**Kick-off memo: tote handling mobile robot**

Warehouse integrators want to serve narrow aisles between double-deep racks without cranes or conveyors. They have asked us for a self-driving robot that fetches totes from the racks, carries several a trip and puts them back. They run it in their own fleets and repair it on site with hand tools.

- **Volume and cost:** 200 a year, at a build cost of about €18,000.
- **Totes:** 600 x 400 mm, 200 to 500 mm high, up to 50 kg; six a trip (300 kg). They stand flat on closed panels, short end to the aisle. Each place is 620 mm wide.
- **Racks:** on both sides of a 1120 mm aisle, with levels from 450 to 3500 mm above the floor. The first tote is flush with the rack's face; the second begins 675 mm behind that face.
- **Room:** it turns round in a 2200 mm cross aisle, under 4700 mm of clear height.
- **Mass:** 500 kg empty.
- **Speed:** 1.3 m/s travelling, 0.5 m/s lifting.
- **Energy:** an 8 hour shift on one charge. The integrators' docks supply a 51.2 V battery through two contacts, 90 mm apart and 228 mm above the floor.
- **Floor:** dry, dusty concrete, where friction can fall to 0.3, with dips of 8 mm.
- **People:** they walk in the same aisles, so ISO 3691-4 applies. A technician steps onto one end of the base for service (800 N). A dead robot must be pushed out of the aisle by hand.

We cut, fold, weld, machine, print and coat in house, and assemble. Contract suppliers cast, mould, forge, extrude, stamp, thermoform and make electronics.

# The design

### What the aisle and the tote ask

From the middle of the aisle the rack's face is 560 mm away, so a second-row tote must be pushed 560 + 675 = 1235 mm out. To pull it back, something must close behind it, beyond 1835 mm. At friction 0.5 a 50 kg tote takes 50 x 9.81 x 0.5 = 245 N to drag. At the top level that force tries to tip the robot sideways.

### Turning the fork, not the robot

The base turns about its middle on a 1.90 m circle, which suits the cross aisle but not the aisle. So only a head turns, 95° each way, on a carriage that climbs a fixed mast. Its chamfered nose keeps it on a 0.98 m circle. Five shelves stand behind the mast; the sixth tote rides in the head.

| Choice | Loser, sized at the limits | Winner |
|---|---|---|
| Holding the tote | Fork underneath: closed panels leave no gap | Arms along both flanks, with a finger closing behind the tote |
| Stages for 1530 mm | Two: 765 mm each, longer than the 704 mm plate that fits the head | Three, 510 mm each |
| Lift | 32 mm screw, 3.9 m long: whirls near 250 r/min, or 0.08 m/s at 20 mm lead | Two toothed belts |
| Columns | Steel, same section: about 105 kg each | Aluminium: 3400 mm² x 3.94 m x 2700 kg/m³ = 36 kg |
| Large covers | Injection moulds: at €100,000, €500 a robot in the first year | Vacuum forming |

The last row is the cost aim's doing.

### Staying upright while pulling

Four swivel castors carry the chassis, 400 mm either side of the middle. The drive wheels sit on sprung rockers with 10 mm of travel each way. Each spring gives 81.5 N/mm x 18 mm x 165/300 = 807 N at the wheel; with the drive's own weight that makes about 920 N. Two wheels at friction 0.3 hold 552 N, or 552 / (1 + 0.3 x 75 / 300) = 513 N in a forward stop, which unloads the trailing rockers; a 0.45 m/s² stop at 846 kg needs 381 N.

With empty shelves, arms out and castors trailing inward, the far castors lift at (546 x 9.81 − 1840) x 0.378 − 170 = 1160 N m. The controller therefore limits the pull to 900 N m about the floor, 22% under lift-off; 1080 N m would stand only 7% under it. At the 3500 mm level the fingers are 3.59 m up, which allows 251 N. That is only 2% above the tote's 245 N, so the drag must be measured on the racks' panels.

### Force on each axis

| Axis | Needed | Available |
|---|---|---|
| Wheel | 846 kg x 0.5 m/s² x 0.1 m / 2 = 21 N m | 57 N m |
| Lift | 165 kg x 9.81 = 1.62 kN | 2.4 kN |
| Slew | 9 kg m² x 5 rad/s² = 45 N m | 90 N m |
| Reach, at the tips | 245 N; 341 N over a shelf's ramp | 347 N; 251 N at 3500 mm |
| Finger | under 0.03 N m, its own weight | 0.5 N m |

Each lift belt end sits in 18 teeth at 168 N, or 3.02 kN, so one belt holds the fork's 1.62 kN if the other breaks; the jerk must still be added. A switch on each belt then locks the lift. Carriage rollers 268 mm apart take the overhang of head and tote: 110 kg x 9.81 x 0.564 / 0.268 / 2 = 1.1 kN each, for which their polyamide tyres have to be rated.

The motor draws the first arm stage. Belt loops on the first two stages make each next one move as far again. The drive belts carry 245 / 2 x 3 = 368 N a side, and ten teeth hold 525 N. A bushed block takes each finger's pull, so a small servo is enough.

### Materials and processes for 200 a year

| Pieces | Material | Process, and what it asks |
|---|---|---|
| Chassis, rockers, carriage, shelf frames | S235 | Laser or saw, weld; bearing seats machined after welding |
| Columns, cable duct | 6063-T6 | Extrusion; one section holds roller channel, belt runs and cable cells |
| Deck, hood | ABS, 3 mm | Vacuum forming; 3° draft, rounded edges |
| Skirts, aprons | S235, 2 mm | Laser, fold or roll |
| Head covers, belt guards and lids | 5052 | Laser, fold |
| Fork tray, shelf trays | Stainless 304 | Laser, fold; no paint for totes to scrape off |
| Arm plates, ties, head walls | 6061-T6 | Laser or saw, drill; ties milled to length set the rails' gauge |
| Lift and reach shafts | C45 | Ground bar, keyways milled |
| Finger shafts | 42CrMo4 | Turned |
| Pusher pad | PA6 | Sawn from 20 mm plate, drilled |

Servo gear motors, slew ring, rails, belts, castors, battery, scanners and drives are bought.

### Power through a lift, a turn and a reach

Five cables of 5 mm or less run in the chain, which bends them at 38 mm, or 7.6 diameters. A slip ring in the slew bearing's bore passes power and signals to the head. A spring reel pays out the fingers' cord.

### Building and reaching it again

The chassis takes rockers, castors, lift drive and electrics first. Columns are jacked plumb and shimmed, then shelves, carriage, top beam and belts follow. The head is built apart, with the belt lids slid in under the arms before its nose wall, and lowered onto its bearing; the cable chain, the mast's top cover and the base's covers go on last. With the head's outer band off, a window in each head wall lets the drive belt be changed from outside. A crank raises a dead fork: 100 mm takes about 9 turns.

### Check against the brief

| Target | Verdict |
|---|---|
| 1120 mm aisle | Met: base 1018 mm over its safety edges, head circle 977 mm |
| 2200 mm cross aisle; 4700 mm height | Met: 1901 mm; 4242 mm, or 4390 mm with a 500 mm tote on the raised fork |
| Levels 450 to 3500 mm | Height met: tray 390 to 3890 mm; dragging 50 kg at the top level to be tested |
| Second row at 675 mm | To be tested: the pusher's pad reaches 697 mm with every stage at its end stop, so the robot must stand within 22 mm of mid-aisle; without the pad's 20 mm that would be 2 mm. The tote keeps 24 of its 44 mm of play |
| 620 mm places | Met: arms 558 mm wide where they enter, over the idler studs |
| Tote size | Met: 436 mm between screw heads, about 580 mm over each shelf |
| 50 kg each, six a trip | Drives met on flat panels. Over a shelf's 12° ramp, with its 1.75° fall and friction 0.5, a tote takes 50 x 9.81 x (0.85 + 0.54) / 2 = 341 N, but the controller allows only 281 N at the top shelf. This pull stays within the robot and can't tip it, so allow the full 347 N there; that is only 2% above the need, so measure the drag. Shelves and stability to be tested |
| 1.3 and 0.5 m/s | Met: 1.3 m/s, held down from 1.5 for the stop on dust, and 0.58 m/s |
| 500 kg empty | Missed: estimated 546 kg; 500 kg would leave 214 N of pull at 3500 mm for the same margin, so will the buyer take 546 kg? |
| 8 hours | To be tested: 51.2 V x 54 Ah allows 346 W on average; a shift's draw must be summed |
| Dock | Met: contacts 90 mm apart, 228 mm up |
| 8 mm dips | Wheel travel met, 10 mm; full-load stop on dust to be tested: with one wheel 8 mm down the forward grip is (920 + 723) x 0.3 / 1.075 = 459 N, and with both down 404 N, 6% over the need on estimated weights, so weigh the wheels' load and pack up their springs if it is short. The controller's ramp of 0.45 m/s² needs 846 x 0.45 = 381 N, where 0.6 m/s² would need 508 N; from 1.3 m/s it stops the robot in 1.3² / 0.9 = 1.9 m, plus 0.3 m to react, within the scanners' 2.6 m field; fork aim to be tested |
| 800 N step | To be tested: 4 mm plate under the front deck |
| Pushing by hand | To be tested; a backup supply opens the wheel brakes for 0.8 Ah / 1 A = 48 min; with its arms in a rack it stays stuck until the reach motor's belt is slackened from under the head, as the reach brake lacks a hand release and needs one |
| ISO 3691-4 | Missed for want of an overspeed catch on the lift and of covers over the belt clamps' slots; the rest to be tested, with scanners and safety edges at both ends. With 51 mm beside the robot, not 500 mm, the aisle is an operating hazard zone: agree its marking and speed limit with the buyer. The belt guards reach down to the head's base at its open end, where they would otherwise leave a 10 mm gap. The drive belts would lie open from above when the arms run out, so lids cover them and the rear pulleys, and leave the belt clamps an 18 mm slot; this slot, the 16 mm gap beside each rear pulley, left for the home switch's view, and the gap beside the front idlers are to be tested for trapped fingers. ISO 13857 asks 120 mm of depth behind a 12 to 20 mm slot and the belt runs 16 mm down, so a moving cover is needed: the clamp's 12 mm lug rules out the 6 mm slot that this depth would allow |
| €18,000 | Not costed; formed covers, one column section and cut-and-folded sheet serve it |

Weak spots, all open until mended or settled with the buyer:

- There is no fall catch besides the second belt. Both hang on one shaft, so the carriage must get an overspeed catch, to be tested with 165 kg. What it grips, where it fits beside the rollers and at what speed above 0.58 m/s it trips have yet to be worked out; the model doesn't have it, and it holds up the release.
- The allowed pull drops to 225 N at the top of the lift.
- Taking out 46 kg would lower the tipping limit to about 990 N m, and the pull limit with it.
- Changing the battery means removing the hood and the lowest shelf.

design.py (build123d, millimetres) builds the pieces and their assembly, and ends with product, the parts list, where each made piece names the folder of its shop programs. Its other words: bodies: what moves as one, the first standing still; joins: how the copies of a body hold; joints: a tree, each at 0 in the pose drawn; after: joints that move first; stops: copies that meet at the end of a range; couples: gears, screws, belts and cables; rolls: how it runs on the floor; springs: their two ends; cables: drawn only; order: each copy with the way it comes from, and how far; show: about six seconds of the product at work; along: threaded on before the wire is fixed; slings: cloth or cord fast to two bodies; in_place: wound, tied or threaded where it sits; carries: the load of its use; yearly: how many are made in a year; spec: the ratings, loads, sizes and flows of such a product; drives: what moves each axis; tools: tool points with their payload. Part 1 of 7:

FILE: design.py
"""Tote handling mobile robot: differential base, twin-column mast, five shelves and a slewing, double-deep telescopic fork.

x runs from nose to tail, y from the near to the far side; the origin lies on the floor under the drive axle.
"""

import math
from functools import cache

from build123d import *


SIDES = (-1, 1)  # near, far
PITCHES = {3: 0.5, 4: 0.7, 5: 0.8, 6: 1, 8: 1.25, 10: 1.5, 12: 1.75}  # ISO 261 coarse threads
TAP_DRILLS = {3: 2.5, 4: 3.3, 5: 4.2, 6: 5, 8: 6.8, 10: 8.5, 12: 10.2}
CLEAR = {3: 3.4, 4: 4.5, 5: 5.5, 6: 6.6, 8: 9, 10: 11, 12: 13.5, 14: 15.5}  # ISO 273 medium
CLINCH = {3: (4.2, 6.3, 1.5), 4: (5.4, 7.9, 2)}  # self-clinching nuts: hole, body, height
COVER_WASHER, THICK_WASHERS = (6.4, 18, 1.6), {5: (5.3, 15, 2), 6: (6.4, 17, 3)}  # ISO 7093 and DIN 7349
SINK = 2.24  # ISO 10642: a countersink's mouth, in thread diameters
LOCK_NUTS = {8: (13, 6.8, 2.4), 14: (21, 12.8, 4.2)}  # ISO 7040: flats, height, insert
SETTING_HOLE = 9  # under a thick washer, where a piece is shifted before it is clamped
SHEET = 2  # covers, trays and guides

# Base: skin
NOSE_X, BASE_Y, CORNER_R = 825, 490, 80
SKIRT_X, SKIRT_Z, DECK_Z = NOSE_X - CORNER_R, 40, 220
SLOT_Z0, SLOT_Z1 = 122, 168  # scanner slots round nose and tail
APRON_Y, APRON_END = BASE_Y - SHEET, 640
APRON_SCREWS = [(y, 62) for y in (-340, -128, 128, 340)]
EDGE_Z0, EDGE_Z1, EDGE_DEPTH, FRONT_EDGE_END, REAR_EDGE_END = 78, 106, 21, 650, 706
SKIRT_FLANGE_X, SKIRT_FLANGE_Y = 625, 452
SKIRT_SCREWS_X, SKIRT_SCREW_Y = (-590, -330, -130, 150, 380, 590), 463
COVER_WALL, COVER_DRAFT, COVER_R, COVER_SPLIT = 3, 3, 9, 215
RECESS_Z, RECESS_Y, RECESS_END = 192, 286, 145
HOOD_Z, HOOD_X, HOOD_Y, HOOD_FRONT, HOOD_FLANK = 280, 205, 360, 35, 25  # crest, and the slopes in degrees
MAST_GAPS = [(138, 358, 290, 396), (124, 176, 232, 320)]  # cut-outs for each column and the carriage: x from, to, y from, to
DECK_SLOTS, DECK_SLOT = [(22, side * 200) for side in SIDES], (88, 10)
DECK_WINDOWS, DECK_WINDOW = [(-112, side * 174) for side in SIDES], (12, 44)
DECK_SEAM, DECK_SEAM_CUT = [(-712, -278), (-750, 0), (-712, 278)], (3, 0.5)  # an arc across the recess; width and depth
FLANK_SLOT_X, FLANK_SLOT_Y, FLANK_SLOT = 302, 440, (66, 8)
PANEL_HOLE, PANEL_THREAD = 22.5, 22  # IEC 60947-5-1 panel hole
PANEL_Y, BUTTONS_X, STOP_X = -432, (465, 535, 605), 675
DECK_ANTENNA, HOOD_ANTENNA = (-745, 425), (762, -425)
BUTTON_PLATE = (215, 52, 1)
CHARGE_Y, CHARGE_Z, SERVICE_Y = 45, 228, 110  # the dock sensor sits between the two contacts; outside them, the hand charger's socket and the wheels' brake release
CONTACT_WAY, TAIL_WAY = 45, 32  # the hood stands clear of them all

# Base: welded chassis
FLOOR_Z0, FLOOR_Z, FRAME_Z, FRAME_Y = 42, 48, 150, 480
SPINE_Y, SPINE_T, BRIDGE_Z = 280, 10, 185
WEB_T, FRAME_X, END_WALL_Z = 6, SKIRT_X - 6, SLOT_Z1 - 2
SPINE_OUT, RAIL_IN = SPINE_Y + SPINE_T / 2, FRAME_Y - WEB_T
PAD_X0, PAD_X1, PAD_T = 106, 342, 12
END_BAR = (10, 760, 28)
POST_D, LIMITER, COVER_HOLE = 16, (6.4, 8, COVER_WALL), 11  # a steel sleeve keeps each screw from crushing its cover, which may grow 1.5 each way
DECK_POSTS = [(x, side * 252) for x in (-700, -324, 82) for side in SIDES]
HOOD_POSTS = [(x, side * y) for x, y in ((420, 325), (712, 250)) for side in SIDES]
TAIL_Y, TAIL_T, TAIL_Z1, TAIL_LAP, TAIL_SETBACK = 135, 4, 256, 8, 6  # the bracket that takes the dock's push; its face lies so far behind the hood's
CONTACT_D, INSULATOR_D, INSULATOR_WASHER = 40, 26, 2
CABLE_PORTS_Y, CABLE_PORT_Z, CABLE_PORT = (-170, 0, 170), 112, (90, 44)
SCANNER_X, SCANNER_BODY, SCANNER_SCREWS = 781, 64, [(side * 42, 100) for side in SIDES]
END_PORT = (110, 90)  # the way for the leads of scanner and safety edge
FRAME_WINDOWS_X, FRAME_WINDOW = (-535, -375, -215, 530), (100, 50)
PEDESTAL_SIDE, PEDESTAL_FLOOR, PEDESTAL_FLOOR_Y = (170, 64), (168, 130), 358  # hand holes to each lift pulley, its bearing and the column's screws
MAST_CABLE_WAY = (130, 112)  # through the spine: x, z
DECK_PLATE_X, DECK_PLATE_Y, DECK_PLATE_T = (-735, 102), 476, 4  # bears a foot or a dropped tote, in the recess and on both wings
DECK_PLATE_FOLD_Y, ANTENNA_NOTCH = RECESS_Y + 4, (64, 44)
BEARER, BEARER_Y, BEARERS_X = (40, 20, PAD_T), 474, (-700, -420, 60)  # on the outer rails, under the deck plate's legs

# Travel: the chassis stands on four swivel castors of its own, and a spring presses each drive wheel down with about 920 N on its trailing rocker.
# That is grip for the stop ramp of 0.45 m/s2 at full load on a dusty floor (friction 0.3), also with both wheels 8 down in dips. In a stop from forward travel the tyres slide before the rear castors lift, even with a tote at the top.
# Sideways, with empty shelves and the arms out, the castors stay down to 1230 N m, or 1150 if they trail inward; the fork's pull is held to 900 N m about the floor.
WHEEL_D, WHEEL_W, WHEEL_Y, HUB_D, HUB_BORE, HUB_WEB = 200, 50, 390, 170, 150, 14
AXLE_Z = WHEEL_D / 2
WHEEL_SPIGOT, WHEEL_CIRCLE, WHEEL_SCREWS = 30, 52, 6
ROCKER_Y, ROCKER_T, ROCKER_SWING = 360, 15, 2  # 10 mm each way at the wheel
PIVOT_X, PIVOT_Z, LIMIT_X, PIN_D, PIN_PLAY, PIN_CENTRE = -300, 75, -450, 20, 0.02, 3
BOSS_D, BUSH_D, BUSH_FLANGE, BOSS_L = 40, 23, 1.5, RAIL_IN - SPINE_OUT - 4
PIN_SHIM = 1  # chosen at assembly to suit the welded frame
PIN_GRIP, PIN_GROOVE = FRAME_Y - SPINE_Y + SPINE_T / 2 + PIN_SHIM + 0.2, (19, 1.3)  # DIN 471 groove
GEAR_PILOT, GEAR_CIRCLE, GEAR_SCREWS, MOTOR_WINDOW, MOTOR_WINDOW_Z = 90, 109, 8, 54, 155
CASTOR_H, CASTOR_D, CASTOR_TRAIL, CASTOR_HOLES, CASTOR_PAD = 105, 75, 22, 72, (110, 10)
CASTOR_X, CASTOR_Y, CASTOR_WELL = 665, 400, 140  # as far out as they can swivel inside the frame
SPRING_X, SPRING_Y, SPRING_Z = -135, WHEEL_Y + WHEEL_W / 2, 66  # in line with the tyre
SPRING_WIRE, SPRING_D, SPRING_COILS, SPRING_FREE, SPRING_FITTED = 7, 42, 7, 102, FRAME_Z - SPRING_Z  # 81.5 N/mm, 1470 N as fitted
SPRING_PLATE, SPIGOT = (60, 12), (25, 24)

# Servo gear motors: flange, motor length, gearbox length from its seat or output axis, ratio
DRIVE_UNIT, LIFT_UNIT, SLEW_UNIT, REACH_UNIT = (80, 175, 80, 20), (110, 220, 130, 25), (60, 130, 85, 25), (60, 130, 70, 15)

# Mast
MAST_X, MAST_Y, COLUMN_W, COLUMN_D, CROWN = 224, 330, 160, 62, 6
FOOT_T, CAP_T = 15, 10
FOOT_SHIM, FOOT_JACKS = (40, 1, 13), [(way * u, v) for way in SIDES for u, v in ((55, -38), (100, 90))]  # each column is jacked plumb, then shimmed at its bolts
FOOT_Z = FRAME_Z + PAD_T + FOOT_SHIM[1]
COLUMN_Z0, COLUMN_Z1 = FOOT_Z + FOOT_T, 4115
TRACK_W, TRACK_D, GROOVE_U0, GROOVE_U1, GROOVE_D = 61, 36, 36, 59, 53  # roller channel; belt groove and return cell
PORTS = [(way * 69, v) for way in SIDES for v in (10, 44)]  # M10 screw ports, from the inner face's middle
CELL_U, CELL_V, CELL = 70, 27, (12, 17)  # cable cells
FOOT_BOLTS = [(way * 100, v) for way in SIDES for v in (-25, 60, 120)] + [(way * 35, 120) for way in SIDES]
FOOT_DOWELS, DOWEL_D, DOWEL_SEAT = [(way * 100, 18) for way in SIDES], 10, 9.97
BUFFER_V, BUFFER_H = TRACK_D / 2, 50
DUCT_X, DUCT_W, DUCT_D, DUCT_Y, DUCT_Z0, DUCT_Z1 = MAST_X + COLUMN_W / 2, 50, 30, MAST_Y + CELL_V, 230, 3985
DUCT_SCREWS_Z, DUCT_EXIT_Z, CABLE_WAY = (500, 1350, 2200, 3050, 3800), 3940, 16
DUCT_HOLE = 5.5  # wide, so that duct and column may differ by 1.5 over the row of screws
TOP_Z0, TOP_Z1, TOP_L, TOP_Y = 4112, 4240, 190, 398
ARCH = [(327, TOP_Z0), (228, 4192), (0, 4143)]  # the top cover's lower edge: y, z
LAMP_Z, LAMP_D = 4193, 56
TIE_TUBE, TOP_SCREWS = (80, 40, 4), [(way * 25, side * 270) for way in SIDES for side in SIDES]
SOFFIT_FLAT = 24
SOFFIT_TAB, SOFFIT_TABS_AT, SOFFIT_SCREW_UP = 20, (120, 84), 13  # tabs behind the cover's front, so far along the inner and the outer slopes

# Lift drive
LIFT_BELT, LIFT_BELT_W, LIFT_TEETH, LIFT_BELT_V = 8, 30, 36, 26
LIFT_R = LIFT_TEETH * LIFT_BELT / 2 / math.pi
LIFT_Z, LIFT_SPAN, LIFT_SHAFT_D, LIFT_SHAFT_Y, LIFT_GEAR_Y = 108, 509 * LIFT_BELT, 30, 394, 165
LIFT_KEY, LIFT_KEY_SEAT, LIFT_KEYWAY, LIFT_GEAR_KEYWAY, QUILL_END = (8, 7, 40), 4, 48, (40, 130), 76  # DIN 6885 key
LIFT_GEAR_HALF, LIFT_GEAR_FACE, LIFT_GEAR_CIRCLE = 56, 58, 85  # the gearbox rides on the shaft, clear of the floor
TORQUE_ARM, TORQUE_ARM_T, TORQUE_PIN_D, TORQUE_BUSH_D, BUSH_SQUEEZE = 220, 10, 20, 32, 0.6  # the rubber is squeezed on the pin and in the arm
UCFL206, KFL001 = (117, 16, 148, 80, 14, 31), (48, 7, 63, 38, 6, 11)  # flange bearings: bolt centres, hole, length, width, flange, height
CHEEK_T, CHEEK_GAP, CHEEK_NOTCH, AXLE_D = 12, 40, 4226, 20
LIFT_HUB, SLEW_HUB, REACH_HUB, ARM_HUB = (56, 18), (41, 14), (32, 12), (26, 10)  # pulley hubs: diameter, length
LIFT_RANGE = (-640, 2869)
CRANK_HEX, BRAKE_LEVER, BRAKE_LEVER_AT = (17, 14), (8, 70), (-35, -165)  # on the motor: flats, length; diameter, length; across and along it
BELT_SWITCH, PLUNGER, BELT_SWITCH_Z = (20, 26, 22), (10, 14), 4150  # its roller rides on the belt's back under the idler, and comes out if the belt goes slack
SWITCH_BRACKET_T, SWITCH_BRACKET_SCREWS = 3, [(u, BELT_SWITCH_Z) for u in (-28, -14)]
TOP_LIMIT, TOP_LIMIT_AT = (20, 18, 7), (48, 4082)  # on the near column's inner face: the carriage plate covers it 9 before the buffers
HTD = {5: (0.57, 1.0, 3.2, 2.2), 8: (0.69, 1.55, 5.4, 3.5)}  # by pitch: land and back from the pitch line, groove width and depth

# Shelves
SHELF_Z, SHELF_PITCH, SHELVES, SHELF_FALL = 400, 678, 5, 1.75
SHELF_X0, SHELF_X1, SHELF_Y, SHELF_RIM, SHELF_T = 190, 834, 222, 40, 1.5
FLARE_X, FLARE_L, FLARE_ANGLE, LIP_L, LIP_ANGLE = 236, 64, 19, 30, 35
RIDGE_X, RIDGE_L, RIDGE_ANGLE = 22, 19, 12  # a ramp 4 high behind the lip holds a tote against 3.4 m/s2; the fork draws it over
BAR_X, BAR, BAR_DROP = 296, (30, 75, 2), 53  # cross bar: front face, section, middle below its shelf
BAR_PLATE_T, BAR_SCREW_U, BAR_SCREW_GAP, BAR_HOLE = 6, 52, 46, 8.2  # close holes: the shelf hangs on the screws' flanks
BAR_SINK = (16, 3)  # counterbores that keep the screws' heads clear of the carriage
BAR_RIB = (9, 36, 3)  # two in each corner between a cross bar and its plate, level with the screws: height, length, thickness
BAR_SHIM = 1  # chosen at assembly, so that the columns keep their gauge at every bar
SHELF_ARM_T, SHELF_ARM_END, SHELF_SCREWS_X, SHELF_SCREW_UP, SHELF_TAPER_END = 4, 730, (262, 690), 18, 590
RIDGE_BAR, SHELF_TIP_X, SHELF_TIP_UP = 12, 186, 2  # a square bar, welded between the tips of a shelf's arms, carries the ramp
BARS_Z = [SHELF_Z + k * SHELF_PITCH - BAR_DROP for k in range(SHELVES + 1)]
FASCIA_Y, FASCIA_Z0, FASCIA_Z1, FASCIA_SCREWS = 318, 292, 378, [(y, 328) for y in (-290, 0, 290)]  # closes the gap between the lowest bar and the hood

# Carriage
CARRIAGE_Y, CARRIAGE_T, CARRIAGE_X0, CARRIAGE_X1, CARRIAGE_Z1 = 308, 12, 140, 285, 1232
ROLLERS_Z, ROLLER_D, STUB_D, ROLLER_CAP = (898, 1166), 60, 25, (60, 6)
ROLLER_SCREWS = (30, 24)  # an oblong pattern, so that the side roller's axis can only lie fore and aft
SIDE_ROLLER, SIDE_PLAY = (22, 12, 8), 0.5  # diameter, width, pin; the play is set by a key through the roller cap
SIDE_ROLLER_OUT = MAST_Y + TRACK_D - SIDE_PLAY - SIDE_ROLLER[0] / 2 - CARRIAGE_Y - CARRIAGE_T
BEAM_X, BEAM_Z, BEAM = 80, 902, (60, 80, 3)
PLATFORM_X, PLATFORM_Y, PLATFORM_Z, PLATFORM_TUBE = -631, 266, 916, (40, 60, 3)
COWL_OUT, COWL_Y0, COWL_Y1 = 29, 60, 240  # on the far half of the platform's front
RING_Z, RING_SEAT, RING_PLAY, TABLE_T, TABLE_BORE = 936, 1.5, 0.1, 10, 160  # the slew bearing's seat and pilot are milled into the platform after welding
TABLE_Z = RING_Z + RING_SEAT
ANCHOR_Z, ANCHOR_T, ANCHOR_L, ANCHOR_SCREWS_Z = 1030, 10, 300, range(-80, 81, 40)
# An HTD 8M belt, 30 wide, bears 168 N a tooth, so 18 teeth hold 3020 N. Each end carries 810 N at rest, 1620 if the other belt fails, and 2400 at the drive's peak.
GRIP_T, GRIP_W, GRIP_TEETH, GRIP_SINK = 8, 50, 37, (7.6, 4.2)
GRIP_SCREWS = [(way * 19.5, z) for way in SIDES for z in range(-140, 141, 40)]
CHAIN_X, CHAIN_T, CHAIN_Y0, CHAIN_Y1, CHAIN_R = 125, 28, 347, 409, 38
CHAIN_TOP, CHAIN_BOTTOM, CHAIN_END, CHAIN_PITCH = 2800, 622, 1130, 30
CHAIN_Y, CHAIN_BOX, CHAIN_PLUG = (CHAIN_Y0 + CHAIN_Y1) / 2, 70, 22  # a junction box above each end takes the plugs of the chain's cables
CHAIN_START = CHAIN_TOP - CHAIN_BOX - CHAIN_PLUG
CHAIN_CABLES_Y, CHAIN_BOX_SCREWS_UP = [10.5 * k for k in range(-2, 3)], (20, 50)
CHAIN_ENTRY_Z, CHAIN_SCREW_Y, CHAIN_SCREWS_DOWN = 2770, 392, (12, 32)
GUIDE_Z0, GUIDE_Y, GUIDE_SCREWS_Z = 330, 412, (700, 1350, 2000, 2650)
GUIDE_SLOT_TRAVEL = 2  # the guide hangs on its top screw; the others stand in upright slots
CHAIN_ARM_T, CHAIN_ARM_Z, CHAIN_ARM_SCREWS = 4, (1184, 1228), [(160, 1196), (160, 1216)]

# Slew drive
SLEW_X, SLEW_RANGE = -340, 98  # it works within 95 degrees each way, and meets its buffers at 98
SLEW_STOP_R, SLEW_LUG, SLEW_LUG_SCREW, SLEW_BUFFER = 195, (44, 20, 20), 11, (20, 30, 6, 8)
STOP_POST, STOP_POST_HOLE, JACK_GAP, DRIVER_HOLE = (40, 10, 48), 39, 7, 11
RING = (90, 210, 25)  # crossed roller ring: bore, outside, width
RING_INNER_CIRCLE, RING_OUTER_CIRCLE, RING_SCREWS = 112, 187, 12
SLEW_BELT, SLEW_BELT_W, SLEW_TEETH, SLEW_PINION, SLEW_SPAN = 8, 20, 88, 22, 202.3  # the span of a belt of 110 teeth
SLEW_PULLEY_H, SLEW_BORE, SLEW_SEAT, SLEW_SPIGOT = 29, 70, 134, 4
SLEW_TOP_SEAT, SLEW_RIM, SPIGOT_PLAY = 174, (3, SLEW_PULLEY_H - 4), 0.02
SLEW_BELT_Z = RING_Z + RING[2] + 14
SMALL_PILOT, SMALL_HOLES = 50, 49.5  # seat of the 60 mm gearboxes: four M5 on a 70 circle
SLEW_DRIVE_AT, SLEW_SWITCH_AT = (25, -30), (-482, 60)
SLIP_RING, SLIP_FLANGE, SLIP_SCREW_GAP = (56, -60, 14), (156, 40, 3), 140  # hangs in the slew pulley's bore: diameter, and its ends from the top of the head base
SLIP_FOOT = (14, 2)  # under each of its screws, so that the flange clears the tips of the slew bearing's screws
SLIP_SHAFT, SLIP_FLATS = (20, -86), (14, 20)  # diameter, lower end; across, length
SLIP_FORK, SLIP_FORK_TURN, SLIP_FORK_SCREWS = (155, 32, 3), 45, (120, 145)  # under the platform, between two of the bearing's screws
SLEW_GUARD, SLEW_GUARD_H = [(-120, 0.5), (-120, 52), (-52, 120), (40, 120), (245, 62), (245, 0.5)], 48  # half of the fence round the belt, from the slew axis

# Head
HEAD_X1, HEAD_Z, HEAD_Z1, BASE_T = 22, RING_Z + RING[2] + SLEW_PULLEY_H, 1288, 10
HEAD_Y, WALL_T, WALL_X0 = 284, 6, -694  # inner face of the side walls
BAND = [(HEAD_X1 + 2, 313), (-703, 313), (-807, 146)]  # the orange band's far half, in plan
BAND_Z1, BAND_R, BAND_SCREWS_X, BAND_SCREW_Y = 1185, 16, (-640, -430, -220, -10), 270
CAP_X0, CAP_X1, CAP_Y0, CAP_Z0, CAP_STRIP = -804, -704, 143, 1243, 62  # nose cap: front and back of its slope
COVER_Z0, COVER_RIM, COVER_CORNER_R, CAP_Y1 = 1180, 42, 8, 256  # each side cover turns round the head's corner, to a seam with the nose cap's cheek
COVER_SCREWS = [(-673, 1274), (-531, 1274), (-510, 1274), (-100, 1235)]
CAP_SCREWS = [(-668, side * 225) for side in SIDES]
WALL_SCREWS_X = (-620, -470, -320, -170, -40)
WALL_DOWELS_X, WALL_DOWEL, WALL_DOWEL_FIT = (-545, -105), (5, 14), 0.02  # in the base's milled edges
WALL_SLOT_TRAVEL = 2  # the front dowel places each wall; the rear one only levels it, in a slot
BULKHEAD_X, BULKHEAD_Z0, BULKHEAD_SCREWS = -695, 1100, [(-680, 1120), (-680, 1165)]  # the nose wall
TRAY_Z, TRAY_X0, TRAY_Y, TRAY_SCREWS_X, TRAY_SCREW_Y = 1030, -620, 212, (-590, -300, -30), 228
TRAY_X1, TRAY_LIP, TRAY_LIP_ANGLE = 70, 32, 20  # out to the head's swing circle: 120 short of the racks of an 1120 aisle
TOTE_SENSORS_AT, SENSOR_WINDOW = [(-250, 130), (46, 130)], 16  # tote aboard, and tote across the mouth, outboard of the fingers; both look up through the tray
SENSOR_TONGUE = (44, 60)  # of the head base, under the mouth's sensor: length, width
GUARD_Y, GUARD_Z, GUARD_SCREWS = 240, 1088, [(side * 170, 1110) for side in SIDES]  # guards over the reach drive
LID_X, LID_SLOT_Y, LID_SCREWS = (-634, -90), 266, [(x, 1077) for x in (-600, -350, -110)]  # over the drive belts, up to the front belt anchors
LID_REAR = (-686, -612, 252)  # the wide end over the rear pulley: x from, to, and the inner edge, which leaves the home switch its view
CAMERA_X, REACH_SWITCH_AT = -5, (-648, 245)  # the camera under the tray reads the place's code on the rack's beam, also with a tote aboard
FORK_CAMERA_AT, CAMERA_SOCKET = (0, 1250), (12, 8)  # on the nose wall: it looks over the pusher and between the arms at the tote's whole end
REACH_DRIVE_AT, FORK_BOARD_AT, FORK_BOARD = (-125, 1190), (100, 1190), (100, 70)  # on the nose wall: y, z

# Telescopic arms
ARM_Z, ARM_HALF, ARM_TIP, STAGE_T, STAGE_GAP, STROKE = 1160, 68, 10, 5, 16, 510  # in an 1120 aisle the pusher's pad ends 697 inside the rack, 97 behind a tote of the first row
STAGE_PITCH = STAGE_T + STAGE_GAP
STAGES_Y = [HEAD_Y - STAGE_GAP - k * STAGE_PITCH for k in range(3)]  # outer faces
TIE, TIE_SCREW_GAP = (10, 70), 44
PUSHER_PAD, PUSHER_PAD_SINK, PUSHER_PAD_SCREWS = (20, 320, 50), (8, 8), [(side * 120, 0) for side in SIDES]
STAGES_X, TIES_X = (-694, -679, -664), (-685, -670, -638)  # rear ends; the last tie is the pusher, and the fingers' cord runs behind it
RAIL_L, RAIL_PITCH, RAIL_HOLES, RAIL_SINK = 670, 40, 17, 5.5  # size 15 miniature rail
RAIL_X = ARM_TIP - RAIL_L / 2
RAIL_SCREWS = [(RAIL_X + (k - (RAIL_HOLES - 1) / 2) * RAIL_PITCH, ARM_Z) for k in range(RAIL_HOLES)]
BLOCK_L, BLOCKS_X, BLOCK_HOLES = 42, (-122, -12), (20, 25)
BLOCK_SCREWS = [(x + i * BLOCK_HOLES[0] / 2, ARM_Z + j * BLOCK_HOLES[1] / 2) for x in BLOCKS_X for i in SIDES for j in SIDES]
STOP_D, STOP_L = 8, 10
STAGE_STOP = (BLOCKS_X[0] - BLOCK_L / 2 - STROKE - STOP_D / 2, ARM_Z + 12)
# HTD 5M belts bear 35 N a tooth on each 10 mm of width. With 350 N at the tips, each side's three belts carry 525, 350 and 175 N.
ARM_BELT, ARM_BELT_W, ARM_TEETH, ARM_BELT_OUT = 5, 9, 20, 7  # the belt's middle lies 7 from the stage that it draws
DRIVE_BELT_W, DRIVE_BELT_OUT = 15, 4.5  # the first belt runs below its stage
ARM_R = ARM_TEETH * ARM_BELT / 2 / math.pi
LOOPS_Z, REACH_SHAFT_X = (1055, ARM_Z - 50, ARM_Z + 50), -660  # drive belt and the two doubling loops
LOOPS_X = [(REACH_SHAFT_X, -10), (-662, -2), (-650, -10)]  # the wheels of each
LOOP_RUNS = (1, 1, -1)  # which run draws the next stage: upper or lower
IDLER_STUD, IDLER_THROW, IDLER_HOLE = (8, 16), 2, 8.1  # each idler's stud is eccentric: it is turned in its hole to tension the belt, then locked
CLAMP, CLAMP_SCREW, CLAMP_SLOT_D = (22, 14), (24, 10), 11.6  # screws: pitch, and height above the belt
DRIVE_TEETH, LONG_TEETH, CLAMP_TEETH = 20, 22, 12  # a belt's ends meet in the clamp of the stage that it draws, with half of the teeth each
DRIVE_CLAMP_T, DRIVE_SLOT_D, DRIVE_LUG, DRIVE_SINK = 20, DRIVE_BELT_W + 0.4, (36, 59), (9.5, 5.2)
DRIVE_FACE, DRIVE_BACK = DRIVE_SLOT_D / 2, 5  # the clamp's open side, from the belt's middle; its back, from the pitch line
DRIVE_CLAMP_SCREWS = [(way * 10, up) for way in SIDES for up in (29, 51)]  # from the belt's pitch line
KEEPER, KEEPER_SCREWS = (80, 18, 1), [(way * 28, -8) for way in SIDES]  # closes the drive clamp's slot
BELT_WINDOW, BELT_WINDOW_AT = (140, 86), (-564, 1091)  # in each head wall, behind the band: the way to the drive clamp's slot and screws
CLAMPS_X, LOOP_ANCHORS_X, SPACER = (-590, -588, -590), {1: -52, 2: -60}, (12, 22, 40)
REACH_SHAFT_D, REACH_SHAFT_Y, REACH_KEY, REACH_KEY_SEAT = 12, 307, (4, 4, 20), 2.5
COUPLING, COUPLING_Y, COUPLING_GAP = (29, 45), 41, 8  # times the two arms; the motor's belt comes out through the gap between the shafts
COUPLING_SCREWS = [(9.5, way * COUPLING[1] / 4) for way in SIDES]
SHAFT_BRACKET_Y, SHAFT_BRACKET_T = 136, 6
SHAFT_BRACKET_SCREWS = [(REACH_SHAFT_X + way * 20, SHAFT_BRACKET_Y + 34) for way in SIDES]
REACH_TEETH, REACH_BELT_W, REACH_SPAN, REACH_GEAR_Y, REACH_BELT_Y = 30, 25, 85, 80, 118
MOTOR_BRACKET_T, MOTOR_BRACKET_W, MOTOR_SLIDE = 6, 72, (-2, 10)  # it slides in the base's slots: back to tension the belt, forward to lift it over the flanges
MOTOR_BRACKET_SCREWS = [(REACH_SHAFT_X - REACH_SPAN + way * 22, REACH_GEAR_Y + 34) for way in SIDES]
FINGER_Y, FINGER_Z, FINGER_L, FINGER_T, FINGER_SHAFT_D = 233.5, 1120, 95, 10, 10
FINGER_HUB, FINGER_GAP, FINGER_PIN = 24, 1.5, 3
FINGER_BLOCK, FINGER_COLLAR, SERVO_SHAFT_D, FINGER_PLAY = (30, 15, 45), (14, 7), 6, 0.015
FINGER_BLOCK_SCREWS = [(ARM_TIP - 15, FINGER_Z + way * 15) for way in SIDES]
FINGER_WAY, CORD_Y, CORD_WAY = (STAGES_X[2] + 13, FINGER_Z - 12), -14, 24  # where the fingers' cord passes the inner stages, and the nose wall and the ties
REEL_D, REEL_W, REEL_OUT, REEL_DRUM, REEL_TURNS, REEL_NOZZLE, REEL_FOOT = 88, 40, 48, 72, 7, 10, (44, 44, 4)  # its spring keeps the cord taut
CORD_D, REEL_LAYERS = 4, 2  # the reach draws off the outer layer, which lies on REEL_DRUM; the inner one stays on as reserve and dead turns
REEL_AT, CORD_SOCKET = (0, ARM_Z + REEL_DRUM / 2), (20, 16, 12)
GROMMET = 14
STAGE_CLIPS_X, PUSHER_CLIP_Y, HEAD_CLIP_X = (-480, -280), -208, -430
SERVO_X = ARM_TIP - FINGER_BLOCK[0] - FINGER_COLLAR[1] - 1
SERVO_SCREWS = [(SERVO_X - 34, FINGER_Z + way * 12) for way in SIDES]

# Electrics: cases as length, width, height; places as x, y
BATTERY, BATTERY_AT = (360, 300, 220), (540, -72)
BATTERY_SCREWS = [(BATTERY_AT[0] + way * 120, BATTERY_AT[1] + side * (BATTERY[1] / 2 + 12)) for way in SIDES for side in SIDES]
PLATE_X0, PLATE_X1, PLATE_Y, PLATE_T = -684, -116, 235, 6
PLATE_Z = FLOOR_Z + PLATE_T
PLATE_SCREWS = [(x, side * 215) for x in (PLATE_X0 + 12, PLATE_X1 - 12) for side in SIDES]
SERVO_DRIVE, CONTROLLER, SAFETY_UNIT, CONVERTER = (130, 80, 32), (170, 120, 45), (130, 90, 50), (120, 70, 36)
CONTACTOR, FUSE_HOLDER, BUS_BLOCK, RESISTOR, CAMERA, SWITCH = (50, 44, 52), (70, 34, 30), (110, 40, 30), (150, 40, 22), (56, 44, 22), (20, 26, 12)
DRIVES_AT = [(-225, -165), (-225, 165), (-225, 65)]  # near wheel, far wheel, lift
CONTROLLER_AT, SAFETY_AT, CONVERTER_AT, RESISTOR_AT = (-555, -160), (-585, -20), (-400, -60), (-405, 205)
CONTACTORS_AT, BUS_AT = [(-200, -25), (-285, -25)], (-395, 60)
PRECHARGE, PRECHARGE_AT = (70, 40, 30), (-380, -150)
SERVICE_X, RELEASE_SUPPLY = 290, (70, 56, 60)  # a row on the floor at the battery's poles, under the hood, which comes off with the fork at any height
FUSE_AT, CHARGE_FUSE_AT, CHARGE_CONTACTOR_AT, RELEASE_SUPPLY_AT = [(SERVICE_X, y) for y in (-182, -82, -10, 56)]
BASE_BOARD_AT, BASE_BOARD, BOARD_T, BOARD_INSET, STANDOFF = (-585, 140), (120, 80), 1.6, 5, 8
BASE_PLUGS = [(-45, 28), (-45, -28), (0, -28), (20, -28), (45, -28), (20, 28)]  # supply, controller, two buttons, home switch, lamp
FORK_PLUGS = [(-32, 22), (-5, 22), (30, -22), (-25, -22), (-5, -22), (12, 28), (29, 28)]  # drive, finger servos, home switch, two cameras, two tote sensors
FLOOR_CAMERA, FLOOR_WINDOW = (70, 60, 60), 44
LIFT_SWITCH_AT = (MAST_X, MAST_Y - 24)
EAR = 7  # a case's screws stand this far beyond its ends


# Places: each gives locations whose z axis points out of a face, the way a screw's head looks.
def on_top(z, points, way=1):
    return [Plane((x, y, z), x_dir=(1, 0, 0), z_dir=(0, 0, way)).location for x, y in points]


def on_flank(y, points, way=1):
    return [Plane((x, y, z), x_dir=(1, 0, 0), z_dir=(0, way, 0)).location for x, z in points]


def on_end(x, points, way=1):
    return [Plane((x, y, z), x_dir=(0, 1, 0), z_dir=(way, 0, 0)).location for y, z in points]


def on_flanks(y, points, way=1):
    """On both sides of the robot, near side first; way 1 looks outward."""
    return [spot for side in SIDES for spot in on_flank(side * y, points, side * way)]


def on_columns(z, points, way=1):
    """Points are measured from the middle of each column's inner face."""
    return on_top(z, [(MAST_X + u, side * (MAST_Y + v)) for side in SIDES for u, v in points], way)


def on_axle(side, y, x, z):
    """On an axis across the robot, looking outward, with its y axis up."""
    return Plane((x, side * y, z), x_dir=(-side, 0, 0), z_dir=(0, side, 0)).location


def on_axles(y, x, z):
    return [on_axle(side, y, x, z) for side in SIDES]


def on_hood_flank(x, y):
    slope = math.radians(HOOD_FLANK)
    return Plane((x, y, HOOD_Z - (abs(y) - HOOD_Y) * math.tan(slope)), x_dir=(1, 0, 0), z_dir=(0, math.copysign(math.sin(slope), y), math.cos(slope))).location


def on_tail(y):
    lean = math.radians(COVER_DRAFT)
    return Plane((NOSE_X - (CHARGE_Z - SLOT_Z1) * math.tan(lean), y, CHARGE_Z), x_dir=(0, 1, 0), z_dir=(math.cos(lean), 0, math.sin(lean))).location


def on_tail_bracket(*ys):
    return [on_tail(y) * Pos(0, 0, -TAIL_SETBACK) for y in ys]


def on_shelf(level):
    """The top of a tray's floor at its front, falling toward the tail."""
    return Pos(SHELF_X0, 0, SHELF_Z + level * SHELF_PITCH) * Rot(0, SHELF_FALL, 0)


def under_ramp(level):
    """The underside of a tray's ramp, just behind the ridge."""
    return on_shelf(level) * Pos(RIDGE_X, 0, SHELF_T) * Rot(0, RIDGE_ANGLE, 0) * Pos(1 - RIDGE_L, 0, -2 * SHELF_T)


def ring(diameter, count, centre=(0, 0), start=0):
    turns = [math.radians(start + 360 * k / count) for k in range(count)]
    return [(centre[0] + diameter / 2 * math.cos(t), centre[1] + diameter / 2 * math.sin(t)) for t in turns]


def grid(length, width, centre=(0, 0)):
    return [(centre[0] + i * length / 2, centre[1] + j * width / 2) for i in SIDES for j in SIDES]


def ears(case, centre=(0, 0)):
    return [(centre[0] + way * (case[0] / 2 + EAR), centre[1]) for way in SIDES]


def board_holes(board, centre=(0, 0)):
    return grid(board[0] - 2 * BOARD_INSET, board[1] - 2 * BOARD_INSET, centre)


def clip_axis(d):
    """How far a P-clip holds its cable above the face."""
    return d / 2 + 1.2


def clip_screw(d):
    """How far a P-clip's screw stands from its cable."""
    return d / 2 + 7


def flank(y):
    """The sketch plane at y, with x and z as its coordinates; it looks toward the near side."""
    return Plane.XZ.offset(-y)


# Features: each works on the piece that is being built.
def block(x0, x1, y0, y1, z0, z1, mode=Mode.ADD):
    with Locations(((x0 + x1) / 2, (y0 + y1) / 2, (z0 + z1) / 2)):
        Box(abs(x1 - x0), abs(y1 - y0), abs(z1 - z0), mode=mode)


def rod(d, z0, z1, spots=(Location(),), mode=Mode.ADD):
    with Locations(*[spot * Pos(0, 0, (z0 + z1) / 2) for spot in spots]):
        Cylinder(d / 2, abs(z1 - z0), mode=mode)


def holes(spots, d, depth):
    rod(d, -depth, 0, spots, Mode.SUBTRACT)


def drilled(spots, d, depth):
    """Blind holes that end in the drill's point."""
    holes(spots, d, depth)
    point = d / 2 / math.tan(math.radians(59))
    with Locations(*[spot * Pos(0, 0, -depth - point / 2) for spot in spots]):
        Cone(0, d / 2, point, mode=Mode.SUBTRACT)


def tapped(spots, d, depth):
    drilled(spots, TAP_DRILLS[d], depth + math.ceil(3 * PITCHES[d]))
    holes(spots, d, depth)


def countersunk(spots, d, depth):
    holes(spots, CLEAR[d], depth)
    with Locations(*[spot * Pos(0, 0, -SINK * d / 4) for spot in spots]):
        Cone(0, SINK * d / 2, SINK * d / 2, mode=Mode.SUBTRACT)


def turned(profile, spot=Location(), mode=Mode.ADD):
    """Revolves an outline of (radius, z) points about the spot's z axis."""
    with BuildSketch(Plane(spot * Plane.XZ.location)) as section:
        Polygon(*profile, align=None)
    revolve(section.sketch, Axis(spot), mode=mode)


def rounded(corners):
    """A face from corners (x, y), or (x, y, radius) where they are rounded."""
    with BuildSketch() as face:
        Polygon(*[corner[:2] for corner in corners], align=None)
        for corner in corners:
            if len(corner) > 2:
                fillet(face.vertices().sort_by_distance(corner[:2])[0], corner[2])
    flat = face.face()
    return flat if flat.normal_at().Z > 0 else -flat


def slab(plane, corners, thickness, mode=Mode.ADD):
    extrude(plane * rounded(corners), thickness, dir=plane.z_dir, mode=mode)


def windows(plane, centres, size, radius, depth):
    with BuildSketch(plane) as cut:
        with Locations(*centres):
            RectangleRounded(*size, radius)
    extrude(cut.sketch, depth, both=True, mode=Mode.SUBTRACT)


def slots(plane, centres, size, depth):
    """Along the plane's x axis; size: travel and width."""
    with BuildSketch(plane) as cut:
        with Locations(*centres):
            SlotCenterToCenter(*size)
    extrude(cut.sketch, depth, both=True, mode=Mode.SUBTRACT)


def folded(points, t, r):
    """The corners of a strip of thickness t that lies to the left of the points, bent at inside radius r."""
    runs = [(Vector(b) - Vector(a)).normalized() for a, b in zip(points, points[1:])]
    outer, inner = [], []
    for point, before, after in zip(points, [runs[0], *runs], [*runs, runs[-1]]):
        across = Vector(0, 0, 1).cross(before + after) * (t / (1 + before.dot(after)))
        turn = before.cross(after).Z
        radii = ((r + t,), (r,)) if turn > 1e-6 else ((r,), (r + t,)) if turn < -1e-6 else ((), ())
        outer.append((*point, *radii[0]))
        inner.append((point[0] + across.X, point[1] + across.Y, *radii[1]))
    return outer + inner[::-1]


def flange(sheet, a, b, angle, shape, t=SHEET, r=None):
    """Bends a flange off the edge a-b of the sheet that lies on that plane: to the right of a-b, and up for a positive angle.
    shape: its flat length, or its corners. Gives its plane: x away from the bend, y from a to b."""
    r = r or t
    start, stop, up = sheet.from_local_coords(a), sheet.from_local_coords(b), sheet.z_dir
    along, width = (stop - start).normalized(), (stop - start).length
    hinge = Axis(start + up * (t + r if angle > 0 else -r), -along if angle > 0 else along)
    revolve(Face(Wire.make_polygon([start, stop, stop + up * t, start + up * t])), hinge, abs(angle))
    swing = Axis((0, 0, 0), hinge.direction)
    plane = Plane(hinge.position + (start - hinge.position).rotate(swing, abs(angle)), x_dir=along.cross(up).rotate(swing, abs(angle)), z_dir=up.rotate(swing, abs(angle)))
    slab(plane, shape if isinstance(shape, list) else [(0, 0), (shape, 0), (shape, width), (0, width)], t)
    return plane


def box_tube(plane, section, length):
    """Rectangular hollow section, half as long as that to both sides of the plane."""
    w, h, wall = section
    with BuildSketch(plane) as tube:
        RectangleRounded(w, h, 2 * wall)
        RectangleRounded(w - 2 * wall, h - 2 * wall, wall, mode=Mode.SUBTRACT)
    extrude(tube.sketch, length / 2, both=True)


def pitch_radius(pitch, teeth):
    return pitch * teeth / 2 / math.pi


@cache
def toothed(pitch, teeth):
    """The face of an HTD pulley, with a groove on +x."""
    land, _, width, depth = HTD[pitch]
    outside, half, step = pitch_radius(pitch, teeth) - land, width / 2, 360 / teeth
    root, tip = outside - depth + half, math.sqrt(outside**2 - half**2)
    with BuildLine() as tooth:
        Line((tip, -half), (root, -half))
        ThreePointArc((root, -half), (root - half, 0), (root, half))
        Line((root, half), (tip, half))
        RadiusArc((tip, half), Vector(tip, -half).rotate(Axis.Z, step), -outside)
    return Face(Wire([edge.rotate(Axis.Z, k * step) for k in range(teeth) for edge in tooth.edges()]))


# Skin of the base
def creases(cover):
    """The sharp edges above a cover's rim."""
    normals = {}
    for face in cover.faces():
        for edge in face.edges().filter_by_position(Axis.Z, SLOT_Z1 + 1, HOOD_Z + 1):
            normals.setdefault(edge, []).append(face.normal_at(edge @ 0.5))
    return [edge for edge, (one, other) in normals.items() if one.get_angle(other) > 2]


@cache
def cover_body(wall):
    """Deck and hood as one solid; with a wall, the room under them."""
    lean, side, front = (math.radians(a) for a in (COVER_DRAFT, HOOD_FLANK, HOOD_FRONT))
    drop, top = HOOD_Z - SLOT_Z1, HOOD_Z - wall
    crest_y, crest_x = HOOD_Y - wall * math.tan(side / 2), HOOD_X + wall * math.tan(front / 2)
    with BuildPart() as plan:
        for z, inset in ((SLOT_Z1, 0), (HOOD_Z + drop, 2 * drop * math.tan(lean))):
            with BuildSketch(Plane.XY.offset(z)):
                RectangleRounded(2 * (NOSE_X - wall - inset), 2 * (APRON_Y - wall - inset), CORNER_R - wall - inset)
        loft(ruled=True)
    with BuildPart() as hood:
        add(plan.part)
        reach, run = drop / math.tan(side), drop / math.tan(front)
        slab(Plane.YZ.offset(-2 * NOSE_X), [(-crest_y - reach, top - drop), (crest_y + reach, top - drop), (crest_y, top), (-crest_y, top)], 4 * NOSE_X, Mode.INTERSECT)
        slab(flank(2 * BASE_Y), [(crest_x - 2 * run, top - 2 * drop), (2 * NOSE_X, top - 2 * drop), (2 * NOSE_X, top + drop), (crest_x + run, top + drop)], 4 * BASE_Y, Mode.INTERSECT)
    with BuildPart() as recess:
        for rise in (0, 2 * drop):
            y, end = RECESS_Y + wall * math.tan(math.radians(22.5)) + rise, RECESS_END + wall * math.tan(math.radians(40)) + rise * math.tan(math.radians(10))
            with BuildSketch(Plane.XY.offset(RECESS_Z - wall + rise)):
                Polygon((-2 * NOSE_X, -y), (end, -y), (end, y), (-2 * NOSE_X, y), align=None)
        loft(ruled=True)
    with BuildPart() as body:
        add(plan.part)
        split(bisect_by=Plane.XY.offset(DECK_Z - wall), keep=Keep.BOTTOM)
        add(hood.part)
        add(recess.part, mode=Mode.SUBTRACT)
        fillet([edge for edge in creases(body.part) if edge.is_interior], COVER_R - COVER_WALL + wall)
        fillet(creases(body.part), COVER_R - wall)
    return body.part


@cache
def cover_shell():
    with BuildPart() as shell:
        add(cover_body(0))
        add(cover_body(COVER_WALL), mode=Mode.SUBTRACT)
        for x0, x1, y0, y1 in MAST_GAPS:
            windows(Plane.XY.offset(DECK_Z), [((x0 + x1) / 2, side * (y0 + y1) / 2) for side in SIDES], (x1 - x0, y1 - y0), 8, HOOD_Z)
    return shell.part


def make_deck():
    with BuildPart() as deck:
        add(cover_shell())
        split(bisect_by=Plane.YZ.offset(COVER_SPLIT - 1), keep=Keep.BOTTOM)
        windows(Plane.XY.offset(RECESS_Z), DECK_SLOTS, DECK_SLOT, 4, 10)
        windows(Plane.XY.offset(RECESS_Z), DECK_WINDOWS, DECK_WINDOW, 4, 10)
        with BuildSketch(Plane.XY.offset(RECESS_Z)):
            SlotArc(Edge.make_three_point_arc(*DECK_SEAM), DECK_SEAM_CUT[0])
        extrude(amount=DECK_SEAM_CUT[1], both=True, mode=Mode.SUBTRACT)
        holes(on_top(RECESS_Z, DECK_POSTS), COVER_HOLE, COVER_WALL)
        holes(on_top(DECK_Z, [DECK_ANTENNA]), PANEL_HOLE, COVER_WALL)
    return deck.part


def make_hood():
    with BuildPart() as hood:
        add(cover_shell())
        split(bisect_by=Plane.YZ.offset(COVER_SPLIT + 1), keep=Keep.TOP)
        windows(Plane.XY.offset(DECK_Z), [(FLANK_SLOT_X, side * FLANK_SLOT_Y) for side in SIDES], FLANK_SLOT[::-1], 3.5, HOOD_Z)
        holes(on_top(HOOD_Z, HOOD_POSTS), COVER_HOLE, COVER_WALL)
        rod(PANEL_HOLE, -2 * COVER_WALL, 1, [on_hood_flank(x, PANEL_Y) for x in (*BUTTONS_X, STOP_X)] + [on_hood_flank(*HOOD_ANTENNA)], Mode.SUBTRACT)
        rod(CONTACT_WAY, -2 * COVER_WALL, 1, [on_tail(side * CHARGE_Y) for side in SIDES], Mode.SUBTRACT)
        rod(TAIL_WAY, -2 * COVER_WALL, 1, [on_tail(y) for y in (-SERVICE_Y, 0, SERVICE_Y)], Mode.SUBTRACT)
    return hood.part


def make_button_plate():
    length, width, t = BUTTON_PLATE
    with BuildPart() as plate:
        with BuildSketch():
            RectangleRounded(length, width, 3)
        extrude(amount=t)
        holes(on_top(t, [(x - BUTTONS_X[1], 0) for x in BUTTONS_X]), PANEL_HOLE, t)
    return plate.part


def make_deck_plate():
    """Follows the deck's underside: it lies on the posts under the recess, and under each wing a leg stands on the outer rail's bearers."""
    (x0, x1), t, top, wing = DECK_PLATE_X, DECK_PLATE_T, RECESS_Z - COVER_WALL, DECK_Z - COVER_WALL
    far = [(DECK_PLATE_Y, FRAME_Z + BEARER[2]), (DECK_PLATE_Y, wing), (DECK_PLATE_FOLD_Y + wing - top, wing), (DECK_PLATE_FOLD_Y, top)]
    with BuildPart() as plate:
        slab(Plane.YZ.offset(x0), folded(far + [(-y, z) for y, z in far[::-1]], t, 1.5 * t), x1 - x0)
        windows(Plane.XY.offset(wing), [DECK_ANTENNA], ANTENNA_NOTCH, 10, t)
        windows(Plane.XY.offset(top), DECK_SLOTS, (DECK_SLOT[0] + 8, DECK_SLOT[1] + 8), 6, t)
        holes(on_top(top, DECK_POSTS), CLEAR[6], t)
    return plate.part

def make_far_skirt():
    bend, low, high = SKIRT_Z + 2 * SHEET, EDGE_Z0 - 1, EDGE_Z1 + 1
    with BuildPart() as skirt:
        slab(flank(BASE_Y), [(-SKIRT_X, SKIRT_Z), (SKIRT_X, SKIRT_Z), (SKIRT_X, low), (REAR_EDGE_END - 1, low), (REAR_EDGE_END - 1, high), (SKIRT_X, high), (SKIRT_X, DECK_Z),
                             (-SKIRT_X, DECK_Z), (-SKIRT_X, high), (1 - FRONT_EDGE_END, high), (1 - FRONT_EDGE_END, low), (-SKIRT_X, low)], SHEET)
        block(-SKIRT_FLANGE_X, SKIRT_FLANGE_X, APRON_Y, BASE_Y, SKIRT_Z, bend, Mode.SUBTRACT)
        for way in SIDES:  # bend reliefs
            block(way * SKIRT_FLANGE_X, way * (SKIRT_FLANGE_X + SHEET), APRON_Y, BASE_Y, SKIRT_Z, bend + SHEET, Mode.SUBTRACT)
        flange(flank(BASE_Y), (-SKIRT_FLANGE_X, bend), (SKIRT_FLANGE_X, bend), 90, BASE_Y - 2 * SHEET - SKIRT_FLANGE_Y)
        holes(on_top(FLOOR_Z0, [(x, SKIRT_SCREW_Y) for x in SKIRT_SCREWS_X]), CLEAR[5], SHEET)
    return skirt.part


def make_near_skirt():
    with BuildPart() as skirt:
        add(mirror(make_far_skirt(), Plane.XZ, mode=Mode.PRIVATE))
    return skirt.part


def make_apron():
    """The same piece closes nose and tail."""
    with BuildPart() as apron:
        slab(Plane.XY.offset(SKIRT_Z), folded([(APRON_END, -APRON_Y), (NOSE_X, -APRON_Y), (NOSE_X, APRON_Y), (APRON_END, APRON_Y)], SHEET, CORNER_R - SHEET), SLOT_Z0 - SKIRT_Z)
        holes(on_end(NOSE_X, APRON_SCREWS), CLEAR[5], SHEET)
        holes(on_end(NOSE_X, [END_PORT]), 9, SHEET)  # the safety edge's lead
    return apron.part


def make_ledge():
    """The floor of a scanner slot."""
    with BuildPart() as ledge:
        with BuildSketch(Plane.XY.offset(SLOT_Z0 - SHEET)):
            RectangleRounded(2 * (NOSE_X - SHEET), 2 * (APRON_Y - SHEET), CORNER_R - SHEET)
        extrude(amount=SHEET)
        split(bisect_by=Plane.YZ.offset(SKIRT_X + 0.5), keep=Keep.TOP)
        windows(Plane.XY.offset(SLOT_Z0), [(SKIRT_X, 0)], (2 * (SCANNER_X - SKIRT_X) + SCANNER_BODY + 2, SCANNER_BODY + 2), 3, 5)
    return ledge.part


def safety_edge(end):
    x, y = NOSE_X + EDGE_DEPTH, APRON_Y + EDGE_DEPTH
    with BuildPart() as edge:
        with BuildSketch(Plane.XY.offset(EDGE_Z0)):
            RectangleRounded(2 * x, 2 * y, CORNER_R + EDGE_DEPTH)
        extrude(amount=EDGE_Z1 - EDGE_Z0)
        fillet(edge.edges().group_by(Axis.Z)[0] + edge.edges().group_by(Axis.Z)[-1], 9)
        windows(Plane.XY, [(0, 0)], (2 * NOSE_X, 2 * APRON_Y), CORNER_R, DECK_Z)
        split(bisect_by=Plane.YZ.offset(end), keep=Keep.TOP)
    return edge.part


def make_front_edge():
    return safety_edge(FRONT_EDGE_END)


def make_rear_edge():
    return safety_edge(REAR_EDGE_END)


# Welded chassis
def make_floor_plate():
    t, wheel, front, notch = FLOOR_Z - FLOOR_Z0, WHEEL_Y + WHEEL_W + 8, CASTOR_WELL / 2 - CASTOR_X + 25, BOSS_D / 2 + 6
    bay = [(front, SPINE_OUT, 4), (-MOTOR_WINDOW, SPINE_OUT), (-MOTOR_WINDOW, 85, 6), (MOTOR_WINDOW, 85, 6), (MOTOR_WINDOW, SPINE_OUT), (PAD_X0 - 2, SPINE_OUT, 4), (PAD_X0 - 2, wheel, 4),
           (PIVOT_X + notch, wheel), (PIVOT_X + notch, RAIL_IN), (PIVOT_X - notch, RAIL_IN), (PIVOT_X - notch, wheel), (front, wheel, 6)]
    with BuildPart() as floor:
        with BuildSketch(Plane.XY.offset(FLOOR_Z0)):
            RectangleRounded(2 * (NOSE_X - SHEET), 2 * FRAME_Y, CORNER_R - 8)
            with Locations(*grid(2 * CASTOR_X, 2 * CASTOR_Y)):
                Circle(CASTOR_WELL / 2, mode=Mode.SUBTRACT)
            with Locations(*[(MAST_X, side * PEDESTAL_FLOOR_Y) for side in SIDES]):
                RectangleRounded(*PEDESTAL_FLOOR, 10, mode=Mode.SUBTRACT)
            Circle(FLOOR_WINDOW / 2, mode=Mode.SUBTRACT)
            with Locations(((PLATE_X0 + PLATE_X1) / 2, 0)):  # the electrics plate is cooled through here
                RectangleRounded(470, 400, 30, mode=Mode.SUBTRACT)
            with Locations(*DECK_POSTS, *HOOD_POSTS):
                Circle(POST_D / 2 + 0.15, mode=Mode.SUBTRACT)
        extrude(amount=t)
        for side in SIDES:  # the rockers come in from below
            slab(Plane.XY.offset(FLOOR_Z0), [(x, side * y, *r) for x, y, *r in bay], t, Mode.SUBTRACT)
        holes(on_top(FLOOR_Z, [(x, side * SKIRT_SCREW_Y) for x in SKIRT_SCREWS_X for side in SIDES] + PLATE_SCREWS), 5, t)
        holes(on_top(FLOOR_Z, BATTERY_SCREWS), 6, t)
        holes(on_top(FLOOR_Z, ears(FLOOR_CAMERA) + service_ears()), 4, t)
    return floor.part


def make_spine():
    face = SPINE_T / 2
    with BuildPart() as spine:
        slab(flank(face), [(-FRAME_X, FLOOR_Z), (-MOTOR_WINDOW, FLOOR_Z), (-MOTOR_WINDOW, MOTOR_WINDOW_Z, 10), (MOTOR_WINDOW, MOTOR_WINDOW_Z, 10), (MOTOR_WINDOW, FLOOR_Z), (FRAME_X, FLOOR_Z), (FRAME_X, FRAME_Z),
                           (PAD_X0 - 6, FRAME_Z), (PAD_X0 - 26, BRIDGE_Z, 10), (26 - PAD_X0, BRIDGE_Z, 10), (6 - PAD_X0, FRAME_Z), (-FRAME_X, FRAME_Z)], SPINE_T)
        windows(flank(0), [(x, AXLE_Z) for x in FRAME_WINDOWS_X], FRAME_WINDOW, 20, SPINE_T)
        holes(on_flank(face, [(PIVOT_X, PIVOT_Z), (LIMIT_X, PIVOT_Z)]), PIN_D, SPINE_T)
        holes(on_flank(face, [(MAST_X, LIFT_Z)]), LIFT_SHAFT_D + 15, SPINE_T)
        holes(on_flank(face, ring(UCFL206[0], 2, (MAST_X, LIFT_Z))), CLEAR[14], SPINE_T)
        holes(on_flank(face, [(MAST_X + TORQUE_ARM, LIFT_Z)]), TORQUE_PIN_D + 0.3, SPINE_T)
        holes(on_flank(face, [MAST_CABLE_WAY]), GROMMET, SPINE_T)
    return spine.part


def make_outer_rail():
    face = WEB_T / 2
    with BuildPart() as rail:
        block(-FRAME_X, FRAME_X, -face, face, FLOOR_Z, FRAME_Z)
        windows(flank(0), [(x, AXLE_Z) for x in FRAME_WINDOWS_X], FRAME_WINDOW, 20, WEB_T)
        holes(on_flank(face, [(PIVOT_X, PIVOT_Z), (LIMIT_X, PIVOT_Z)]), PIN_D, WEB_T)
        windows(flank(0), [(MAST_X, LIFT_Z - 4)], PEDESTAL_SIDE, 15, WEB_T)
        holes(on_flank(face, ring(WHEEL_CIRCLE, 2, (0, AXLE_Z))), 24, WEB_T)  # ways for the wheel screws
    return rail.part


def make_bulkhead():
    """The back wall of a scanner slot."""
    with BuildPart() as wall:
        block(FRAME_X, SKIRT_X, -FRAME_Y, FRAME_Y, FLOOR_Z, END_WALL_Z)
        holes(on_end(SKIRT_X, SCANNER_SCREWS), 5, WEB_T)
        holes(on_end(SKIRT_X, [END_PORT]), 30, WEB_T)
    return wall.part


def make_tail_bracket():
    """Welded on the rear bulkhead, above the scanner; its upright leans with the hood."""
    centre, lean = on_tail_bracket(0)[0].position, math.tan(math.radians(COVER_DRAFT))
    upright = [(centre.X - (z - centre.Z) * lean, z) for z in (END_WALL_Z, TAIL_Z1)]
    with BuildPart() as bracket:
        slab(flank(TAIL_Y), folded([(FRAME_X - TAIL_LAP, END_WALL_Z), *upright], TAIL_T, TAIL_T), 2 * TAIL_Y)
        holes(on_tail_bracket(-CHARGE_Y, CHARGE_Y), INSULATOR_D + 0.4, TAIL_T)
        holes(on_tail_bracket(-SERVICE_Y, 0, SERVICE_Y), PANEL_HOLE, TAIL_T)
    return bracket.part


def make_cross_web():
    half = SPINE_Y - SPINE_T / 2
    with BuildPart() as web:
        block(0, WEB_T, -half, half, FLOOR_Z, FRAME_Z)
        windows(Plane.YZ, [(y, CABLE_PORT_Z) for y in CABLE_PORTS_Y], CABLE_PORT, 15, 2 * WEB_T)
    return web.part


def make_pedestal_web():
    half = (RAIL_IN - SPINE_OUT) / 2
    with BuildPart() as web:
        block(0, WEB_T, -half, half, FLOOR_Z, FRAME_Z)
        holes(on_end(WEB_T, [(0, AXLE_Z)]), 60, WEB_T)
    return web.part
